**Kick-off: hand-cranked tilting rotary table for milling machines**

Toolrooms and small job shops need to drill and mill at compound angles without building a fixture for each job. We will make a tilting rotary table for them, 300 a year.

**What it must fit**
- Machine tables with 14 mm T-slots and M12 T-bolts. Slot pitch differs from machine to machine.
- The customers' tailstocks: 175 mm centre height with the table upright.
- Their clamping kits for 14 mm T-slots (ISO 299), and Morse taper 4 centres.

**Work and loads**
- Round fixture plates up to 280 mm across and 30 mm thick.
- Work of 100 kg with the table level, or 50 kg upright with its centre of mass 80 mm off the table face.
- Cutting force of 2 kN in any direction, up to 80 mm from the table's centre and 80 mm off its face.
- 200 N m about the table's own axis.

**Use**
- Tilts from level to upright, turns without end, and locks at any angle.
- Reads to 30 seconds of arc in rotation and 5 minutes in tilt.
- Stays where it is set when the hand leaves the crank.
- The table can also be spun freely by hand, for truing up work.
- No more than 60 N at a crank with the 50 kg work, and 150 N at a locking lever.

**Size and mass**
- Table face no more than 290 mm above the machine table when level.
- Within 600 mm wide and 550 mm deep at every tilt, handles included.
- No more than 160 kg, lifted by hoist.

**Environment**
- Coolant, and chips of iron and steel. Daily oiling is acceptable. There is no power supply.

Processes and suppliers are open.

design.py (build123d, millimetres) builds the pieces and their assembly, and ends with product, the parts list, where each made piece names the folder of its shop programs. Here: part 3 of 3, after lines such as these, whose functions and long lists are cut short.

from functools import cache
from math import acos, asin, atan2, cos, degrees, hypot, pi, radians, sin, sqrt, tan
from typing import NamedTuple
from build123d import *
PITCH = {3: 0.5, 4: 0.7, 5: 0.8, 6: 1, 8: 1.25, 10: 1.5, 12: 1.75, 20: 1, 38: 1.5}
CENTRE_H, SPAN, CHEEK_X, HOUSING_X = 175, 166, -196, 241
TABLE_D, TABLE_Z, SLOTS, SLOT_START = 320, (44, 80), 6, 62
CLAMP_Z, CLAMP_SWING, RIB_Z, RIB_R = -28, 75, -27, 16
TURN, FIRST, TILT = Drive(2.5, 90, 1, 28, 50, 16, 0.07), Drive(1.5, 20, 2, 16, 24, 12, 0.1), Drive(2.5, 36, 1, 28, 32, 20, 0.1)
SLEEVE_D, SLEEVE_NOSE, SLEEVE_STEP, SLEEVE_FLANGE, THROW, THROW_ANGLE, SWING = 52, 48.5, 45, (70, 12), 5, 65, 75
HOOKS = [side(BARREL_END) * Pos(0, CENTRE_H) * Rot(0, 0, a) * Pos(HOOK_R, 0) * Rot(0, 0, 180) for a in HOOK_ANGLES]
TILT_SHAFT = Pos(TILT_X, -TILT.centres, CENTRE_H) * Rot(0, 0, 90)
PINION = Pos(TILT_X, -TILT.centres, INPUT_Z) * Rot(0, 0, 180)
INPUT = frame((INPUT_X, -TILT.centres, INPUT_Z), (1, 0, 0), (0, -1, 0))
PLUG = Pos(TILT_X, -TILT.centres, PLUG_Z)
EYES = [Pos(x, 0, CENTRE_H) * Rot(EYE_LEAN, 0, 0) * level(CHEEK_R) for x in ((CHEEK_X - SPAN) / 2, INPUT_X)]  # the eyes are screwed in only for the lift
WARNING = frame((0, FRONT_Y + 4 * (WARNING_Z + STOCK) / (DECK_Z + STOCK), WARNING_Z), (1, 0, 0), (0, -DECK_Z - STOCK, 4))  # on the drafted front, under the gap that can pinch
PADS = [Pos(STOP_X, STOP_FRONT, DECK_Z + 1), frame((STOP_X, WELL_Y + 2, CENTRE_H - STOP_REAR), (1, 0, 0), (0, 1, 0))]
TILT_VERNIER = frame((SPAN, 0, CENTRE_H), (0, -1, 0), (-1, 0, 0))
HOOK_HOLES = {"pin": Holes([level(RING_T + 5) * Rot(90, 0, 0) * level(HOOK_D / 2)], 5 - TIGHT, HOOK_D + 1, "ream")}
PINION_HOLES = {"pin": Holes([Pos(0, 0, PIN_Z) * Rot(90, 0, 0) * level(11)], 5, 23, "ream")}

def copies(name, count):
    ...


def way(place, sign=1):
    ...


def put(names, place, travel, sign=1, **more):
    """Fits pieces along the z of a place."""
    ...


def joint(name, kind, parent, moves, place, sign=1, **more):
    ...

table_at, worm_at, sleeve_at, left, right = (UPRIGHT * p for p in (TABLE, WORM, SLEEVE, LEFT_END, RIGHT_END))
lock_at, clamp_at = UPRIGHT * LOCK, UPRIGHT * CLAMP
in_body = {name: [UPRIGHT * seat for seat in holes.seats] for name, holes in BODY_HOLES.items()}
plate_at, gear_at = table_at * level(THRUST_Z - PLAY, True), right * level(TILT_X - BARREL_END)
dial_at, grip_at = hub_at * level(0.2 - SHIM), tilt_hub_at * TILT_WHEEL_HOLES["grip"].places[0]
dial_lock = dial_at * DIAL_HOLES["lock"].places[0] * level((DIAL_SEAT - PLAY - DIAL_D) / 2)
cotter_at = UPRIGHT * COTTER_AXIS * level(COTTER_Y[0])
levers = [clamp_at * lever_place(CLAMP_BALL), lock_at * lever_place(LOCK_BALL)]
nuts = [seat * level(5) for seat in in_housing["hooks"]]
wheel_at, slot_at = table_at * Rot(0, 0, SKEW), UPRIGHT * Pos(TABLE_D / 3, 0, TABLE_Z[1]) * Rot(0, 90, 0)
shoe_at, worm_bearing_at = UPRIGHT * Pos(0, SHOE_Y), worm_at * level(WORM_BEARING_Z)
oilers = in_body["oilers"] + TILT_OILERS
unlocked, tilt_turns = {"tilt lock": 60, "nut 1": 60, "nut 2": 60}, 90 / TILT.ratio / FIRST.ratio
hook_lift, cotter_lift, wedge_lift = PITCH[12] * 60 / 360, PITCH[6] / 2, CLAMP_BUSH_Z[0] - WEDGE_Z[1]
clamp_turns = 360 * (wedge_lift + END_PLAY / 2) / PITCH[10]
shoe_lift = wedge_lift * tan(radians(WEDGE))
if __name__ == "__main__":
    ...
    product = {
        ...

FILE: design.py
        "bodies": {
            "base": ["Base-1"],
            "body": ["Tilting body-1", "Left trunnion-1", "Trunnion screw-1", *copies("Disc pin", 2), "Lock disc-1",  # the disc floats on its pins when the lock is eased
                     "Right trunnion-1", "Scale ring-1", *copies("Ring screw", 4),
                     "Tilt gear-1", *copies("Tilt gear screw", 4), *copies("Drive pin", 3), "Curved cover-1", *copies("Curved cover screw", 4), *copies("Stop bolt", 2), *copies("Stop nut", 2),
                     *copies("Oiler", 4), "Drain washer-1", "Drain screw-1", "Guide pin-1", "Pointer-1", *copies("Pointer screw", 2), "Sleeve keeper-1", "Keeper screw-1", "Mesh screw-1", "Steel ball-1", "Mesh lock screw-1", "Clamp bush-1", "Clamp bush screw-1"],
            "table": ["Table-1", "Spindle-1", *copies("Spindle screw", 4), "Table gear-1", *copies("Table gear screw", SLOTS), "Retaining plate-1", *copies("Plate screw", 4), *copies("Jack screw", 4)],
            "sleeve": ["Eccentric sleeve-1", "Sleeve seal-1", "Worm seal-1", "Worm bearing-1", "Stop pin-1", "Vernier collar-1", *copies("Collar screw", 2)],
            "table crank": ["Table worm-1", "Worm bearing race-1", "Worm nut-1", "Hub shim-1", "Table key-1", "Dial-1", "Dial pad-1", "Steel ball-2", "Dial screw-1", "Table handwheel-1", "Handwheel washer-1", "Handwheel nut-1"],  # the dial turns on the hub when its screw is eased
            "table clamp": ["Clamp screw-1", "Lever-1", "Knob-1"],
            "tilt lock": ["Lock screw-1", "Lever-2", "Knob-2"],
            "tilt shaft": ["Tilt worm-1", "First gear-1", "Gear pin-1", *copies("Tilt bearing race", 2)],
            "tilt crank": ["Input worm-1", *copies("Input bearing race", 2), "Input shim-1", "Tilt key-1", "Tilt handwheel-1", "Hub cap-1", "Hub screw-1", "Grip screw-1"],
            "grip": ["Grip-1"],
            **{f"hook {k}": [f"Hook bolt-{k}", f"Hook pin-{k}"] for k in (1, 2)},
            **{f"nut {k}": [f"Lock nut-{k}"] for k in (1, 2)},
            "wedge": ["Clamp wedge-1"],
            "shoe": ["Clamp shoe-1"],
            "cotter": ["Cotter-1"],
            "cotter screw": ["Cotter screw-1"],
        },
        "joins": [[first, second, "press"] for first, second in (
            ("Rest pad-1", "Base-1"), ("Rest pad-2", "Base-1"), ("Housing dowel-1", "Base-1"), ("Housing dowel-2", "Base-1"), ("Disc pin-1", "Left trunnion-1"), ("Disc pin-2", "Left trunnion-1"),
            ("Drive pin-1", "Right trunnion-1"), ("Drive pin-2", "Right trunnion-1"), ("Drive pin-3", "Tilting body-1"), ("Guide pin-1", "Tilting body-1"),
            *[(name, "Tilting body-1") for name in copies("Oiler", 4)], ("Oiler-5", "Base-1"), ("Oiler-6", "Gear housing-1"), ("Oiler-7", "Gear housing-1"),
            ("Stop pin-1", "Eccentric sleeve-1"), ("Lever-1", "Clamp screw-1"), ("Lever-2", "Lock screw-1"), ("Gear pin-1", "Tilt worm-1"),
            ("Hook pin-1", "Hook bolt-1"), ("Hook pin-2", "Hook bolt-2"))],
        "joints": [
            joint("tilt", "hinge", "base", "body", right, range=[0, 90], after=unlocked, holds_by=["Hook bolt-1", "Scale ring-1"]),  # so do the other hook, the lock disc and the worms
            joint("tilt shaft", "hinge", "base", "tilt shaft", TILT_SHAFT, range=[0, 90 / TILT.ratio], after=unlocked),
            joint("tilt crank", "hinge", "base", "tilt crank", INPUT, -1, range=[0, tilt_turns], after=unlocked),
            joint("grip", "hinge", "tilt crank", "grip", grip_at),
            joint("tilt lock", "screw", "body", "tilt lock", lock_at, range=[0, 12 * 360], pitch=PITCH[10], comes_out=True),
            *[joint(f"hook {k}", "slide", "base", f"hook {k}", place, -1, range=[0, hook_lift], after={f"nut {k}": 60}) for k, place in enumerate(HOOKS, 1)],
            *[joint(f"nut {k}", "screw", f"hook {k}", f"nut {k}", place, range=[0, 8 * 360], pitch=PITCH[12], comes_out=True) for k, place in enumerate(nuts, 1)],
            joint("table", "hinge", "body", "table", table_at, range=[0, 360], after={"table clamp": CLAMP_SWING}, holds_by=["Clamp shoe-1", "Table gear-1"]),  # it turns without end
            joint("mesh", "hinge", "body", "sleeve", sleeve_at, range=[0, SWING], after={"cotter screw": 180}, holds_by=["Cotter-1", "Eccentric sleeve-1"]),
            joint("cotter", "slide", "body", "cotter", cotter_at, range=[0, cotter_lift], after={"cotter screw": 180}),
            joint("cotter screw", "screw", "cotter", "cotter screw", in_body["cotter screw"][0], range=[0, 23 * 360], pitch=PITCH[6], comes_out=True),
            joint("table crank", "hinge", "sleeve", "table crank", worm_at, after={"table clamp": CLAMP_SWING}),
            joint("table clamp", "screw", "body", "table clamp", clamp_at, range=[0, clamp_turns], pitch=PITCH[10]),
            joint("wedge", "slide", "body", "wedge", clamp_at, range=[0, wedge_lift]),
            joint("shoe", "slide", "body", "shoe", shoe_at, range=[0, shoe_lift], after={"table clamp": clamp_turns}),
        ],
        "stops": [
            {"joint": "tilt", "at": 0, "between": ["Stop bolt-2", "Rest pad-2"]},
            {"joint": "tilt", "at": 90, "between": ["Stop bolt-1", "Rest pad-1"]},
            {"joint": "mesh", "at": 0, "between": ["Stop pin-1", "Mesh screw-1"]},
            {"joint": "mesh", "at": SWING, "between": ["Eccentric sleeve-1", "Sleeve keeper-1"]},
            *[{"joint": f"nut {k}", "at": 0, "between": [f"Lock nut-{k}", f"Hook washer-{k}"]} for k in (1, 2)],
            *[{"joint": f"hook {k}", "at": 0, "between": [f"Hook bolt-{k}", "Scale ring-1"]} for k in (1, 2)],
            {"joint": "wedge", "at": 0, "between": ["Clamp wedge-1", "Clamp shoe-1"]},
            {"joint": "wedge", "at": wedge_lift, "between": ["Clamp wedge-1", "Clamp bush-1"]},
            {"joint": "shoe", "at": 0, "between": ["Clamp shoe-1", "Table gear-1"]},
            {"joint": "cotter", "at": 0, "between": ["Cotter-1", "Eccentric sleeve-1"]},
            {"joint": "cotter screw", "at": 0, "between": ["Cotter screw-1", "Tilting body-1"]},
            {"joint": "tilt lock", "at": 0, "between": ["Lock screw-1", "Lock disc-1"]},
        ],
        "couples": [
            {"follows": "table", "drive": "table crank", "ratio": TURN.ratio, "between": ["Table gear-1", "Table worm-1"]},  # out of mesh the table turns by hand
            {"follows": "tilt shaft", "drive": "tilt crank", "ratio": FIRST.ratio, "between": ["First gear-1", "Input worm-1"]},
            {"follows": "tilt", "drive": "tilt shaft", "ratio": TILT.ratio, "between": ["Tilt gear-1", "Tilt worm-1"]},
        ],
        "followers": [{"joint": "wedge", "between": ["Clamp wedge-1", "Clamp screw-1"], "pushed": True}],
        "order": [
            {"put": ["Base-1"]},
            put("Rest pad-1", PADS[0], 15), put("Rest pad-2", PADS[1], 15),
            put("Eye hole screw-1", EYES[0], 25), put("Warning plate-1", WARNING, 15), put(copies("Warning screw", 2), WARNING, 20), put("Oiler-5", oilers[4], 15),
            {"group": "table", "steps": [
                {"put": ["Table-1"]}, put("Spindle-1", table_at, 50, -1), put(copies("Spindle screw", 4), table_at, 35, -1),
                put("Table gear-1", table_at, 120, -1), put(copies("Table gear screw", SLOTS), table_at, 75, -1)]},
            {"group": "worm", "steps": [
                {"put": ["Eccentric sleeve-1"]}, put("Sleeve seal-1", sleeve_at, 90, -1), put("Stop pin-1", sleeve_at, 40),
                put("Table worm-1", worm_at, 230, -1), put("Worm seal-1", worm_at, 100), put(["Worm bearing-1", "Worm bearing race-1"], worm_at, 100),
                put("Worm nut-1", worm_at, 90), put("Hub shim-1", worm_at, 80), put("Table key-1", worm_at * Rot(0, 90, 0), 10)]},
            *[{"group": screw, "steps": [{"put": [f"{screw}-1"]}, put(f"Lever-{k + 1}", levers[k], 20), put(f"Knob-{k + 1}", levers[k], 20)]} for k, screw in enumerate(("Clamp screw", "Lock screw"))],
            {"group": "clamp", "steps": [{"put": ["@Clamp screw"]}, put("Clamp bush-1", clamp_at, 40, -1), put("Clamp wedge-1", clamp_at * Rot(90, 0, 0), 20)]},
            {"group": "head", "steps": [
                {"put": ["Tilting body-1"]}, put("Guide pin-1", table_at, 70), put("@table", table_at, 120),
                put("Clamp shoe-1", shoe_at, 115, -1, turn={"at": list(shoe_at.position), "axis": way(shoe_at), "angle": -90}),
                put("@clamp", clamp_at, 110), put("Clamp bush screw-1", plate_at, 15),
                put("Retaining plate-1", plate_at, 40), put(copies("Plate screw", 4), plate_at, 45), put(copies("Jack screw", 4), plate_at, 35),
                put("Curved cover-1", plate_at, 50), *[put(name, seat, 15) for name, seat in zip(copies("Curved cover screw", 4), in_body["guard"])],
                put("@worm", sleeve_at, 215, turn={"at": list(sleeve_at.position), "axis": way(sleeve_at), "angle": SWING}),
                put("Sleeve keeper-1", sleeve_at, 20), put("Keeper screw-1", sleeve_at, 25),
                put("Cotter-1", plate_at, 40), put("Cotter screw-1", table_at, 70),
                put("Mesh screw-1", plate_at, 25), put("Steel ball-1", plate_at, 20), put("Mesh lock screw-1", plate_at, 15),
                put("Vernier collar-1", worm_at, 90), put(copies("Collar screw", 2), worm_at, 25), put("Dial-1", worm_at, 80), put("Table handwheel-1", worm_at, 80),
                put("Handwheel washer-1", worm_at, 25), put("Handwheel nut-1", worm_at, 25), put("Dial pad-1", dial_lock, 35), put("Steel ball-2", dial_lock, 35), put("Dial screw-1", dial_lock, 35),
                *[put(name, seat, 15) for name, seat in zip(copies("Oiler", 4), oilers)], put("Drain washer-1", in_body["drain"][0], 10), put("Drain screw-1", in_body["drain"][0], 20),
                put("Pointer-1", table_at, 50), put(copies("Pointer screw", 2), table_at, 60),
                put(copies("Stop nut", 2), plate_at, 15), put(copies("Stop bolt", 2), plate_at, 30),
                {"group": "trunnion", "steps": [{"put": ["Right trunnion-1"]}, put("Drive pin-1", right, 20, -1), put("Drive pin-2", right, 20)]},
                put("Drive pin-3", right, 20), put("@trunnion", right, 30), put("Scale ring-1", right, 80), put(copies("Ring screw", 4), right, 35)]},
            {"group": "housing", "steps": [
                {"put": ["Gear housing-1"]},
                {"group": "tilt shaft", "steps": [{"put": ["Tilt worm-1"]}, put("First gear-1", PINION, 55, -1), put("Gear pin-1", PINION * PINION_HOLES["pin"].places[0], 30)]},
                put(["Tilt bearing-1", "Tilt bearing race-1"], TILT_SHAFT, 210, -1), put("Tilt gear-1", right, 45),
                put("@tilt shaft", TILT_SHAFT, 215, -1, lead=TILT.lead, at=list(TILT_SHAFT.position)),
                put(["Tilt bearing-2", "Tilt bearing race-2"], PLUG, 95, -1), put("Plug shim-1", PLUG, 95, -1), put("Bearing plug-1", PLUG, 95, -1),
                put("Input worm-1", INPUT, 165, lead=FIRST.lead, at=list(INPUT.position)), put(["Input bearing-1", "Input bearing race-1"], INPUT, 100),
                put("Input bush-1", INPUT, 90), put(copies("Bush screw", 3), INPUT, 30), put("Input seal-1", INPUT, 50), put(["Input bearing-2", "Input bearing race-2"], INPUT, 50),
                put("Input shim-1", INPUT, 40), put("Tilt key-1", INPUT * Rot(0, 90, 0), 10), put("Tilt handwheel-1", INPUT, 40), put("Hub cap-1", INPUT, 20), put("Hub screw-1", INPUT, 30),
                put("Grip-1", INPUT, 10), put("Grip screw-1", INPUT, 60), put("Eye hole screw-2", EYES[1], 25), put(["Oiler-6", "Oiler-7"], oilers[5], 15),
                put("Tilt vernier-1", TILT_VERNIER, 15), put(copies("Vernier screw", 2), TILT_VERNIER, 25)]},
            *[{"group": f"hook {k}", "steps": [{"put": [f"Hook bolt-{k}"]}, put(f"Hook pin-{k}", place * HOOK_HOLES["pin"].places[0], 20)]} for k, place in enumerate(HOOKS, 1)],
            put("@hook 2", right, 45),
            put("@head", Location(), 300),
            put("Left trunnion-1", left, 70), put("Trunnion screw-1", plate_at, 70), put(copies("Disc pin", 2), left, 25), put("Lock disc-1", left, 15),
            put("@Lock screw", left, 35),
            {"put": ["@hook 1"], "from": [0, -1, 0.5], "travel": 90},
            put("@housing", right, 110), put(copies("Housing dowel", 2), right, 95), put(copies("Housing screw", 8), right, 100),
            put(copies("Tilt gear screw", 4), right, 125), put("Housing cover-1", right, 10), put(copies("Cover screw", 4), right, 15), put(copies("Hook washer", 2), right, 25), put(copies("Lock nut", 2), right, 25),
        ],
        "show": [
            {"move": unlocked | {"table clamp": CLAMP_SWING}, "seconds": 0.6},
            {"move": {"tilt crank": tilt_turns}, "seconds": 3},
            {"move": {"table crank": 360 * 15}, "seconds": 2},
            {"move": {"tilt crank": tilt_turns / 2}, "seconds": 1.4},
        ],
        "carries": [{"on": ["Table-1"], "newtons": 500}],  # upright
        "fills": [{"in": "Gear housing-1", "of": "fluid grease", "litres": 0.13}],
        "spec": {
            "mates": [["Spindle-1", "MT4 socket"], ["Table-1", "T-slot 14", list(slot_at.position), way(slot_at)]],
            "work": [{"drive": "tilt crank", "by": "hand", "out": "tilt", "travel": 90}],
            "loads": [{"on": "Table-1", "newtons": 2000, "way": [0, -1, 0], "at": [0, TABLE_Z[1], CENTRE_H + 80]}, {"joint": "table", "newton_metres": 200}],  # borne with the base bolted down
        },
    }
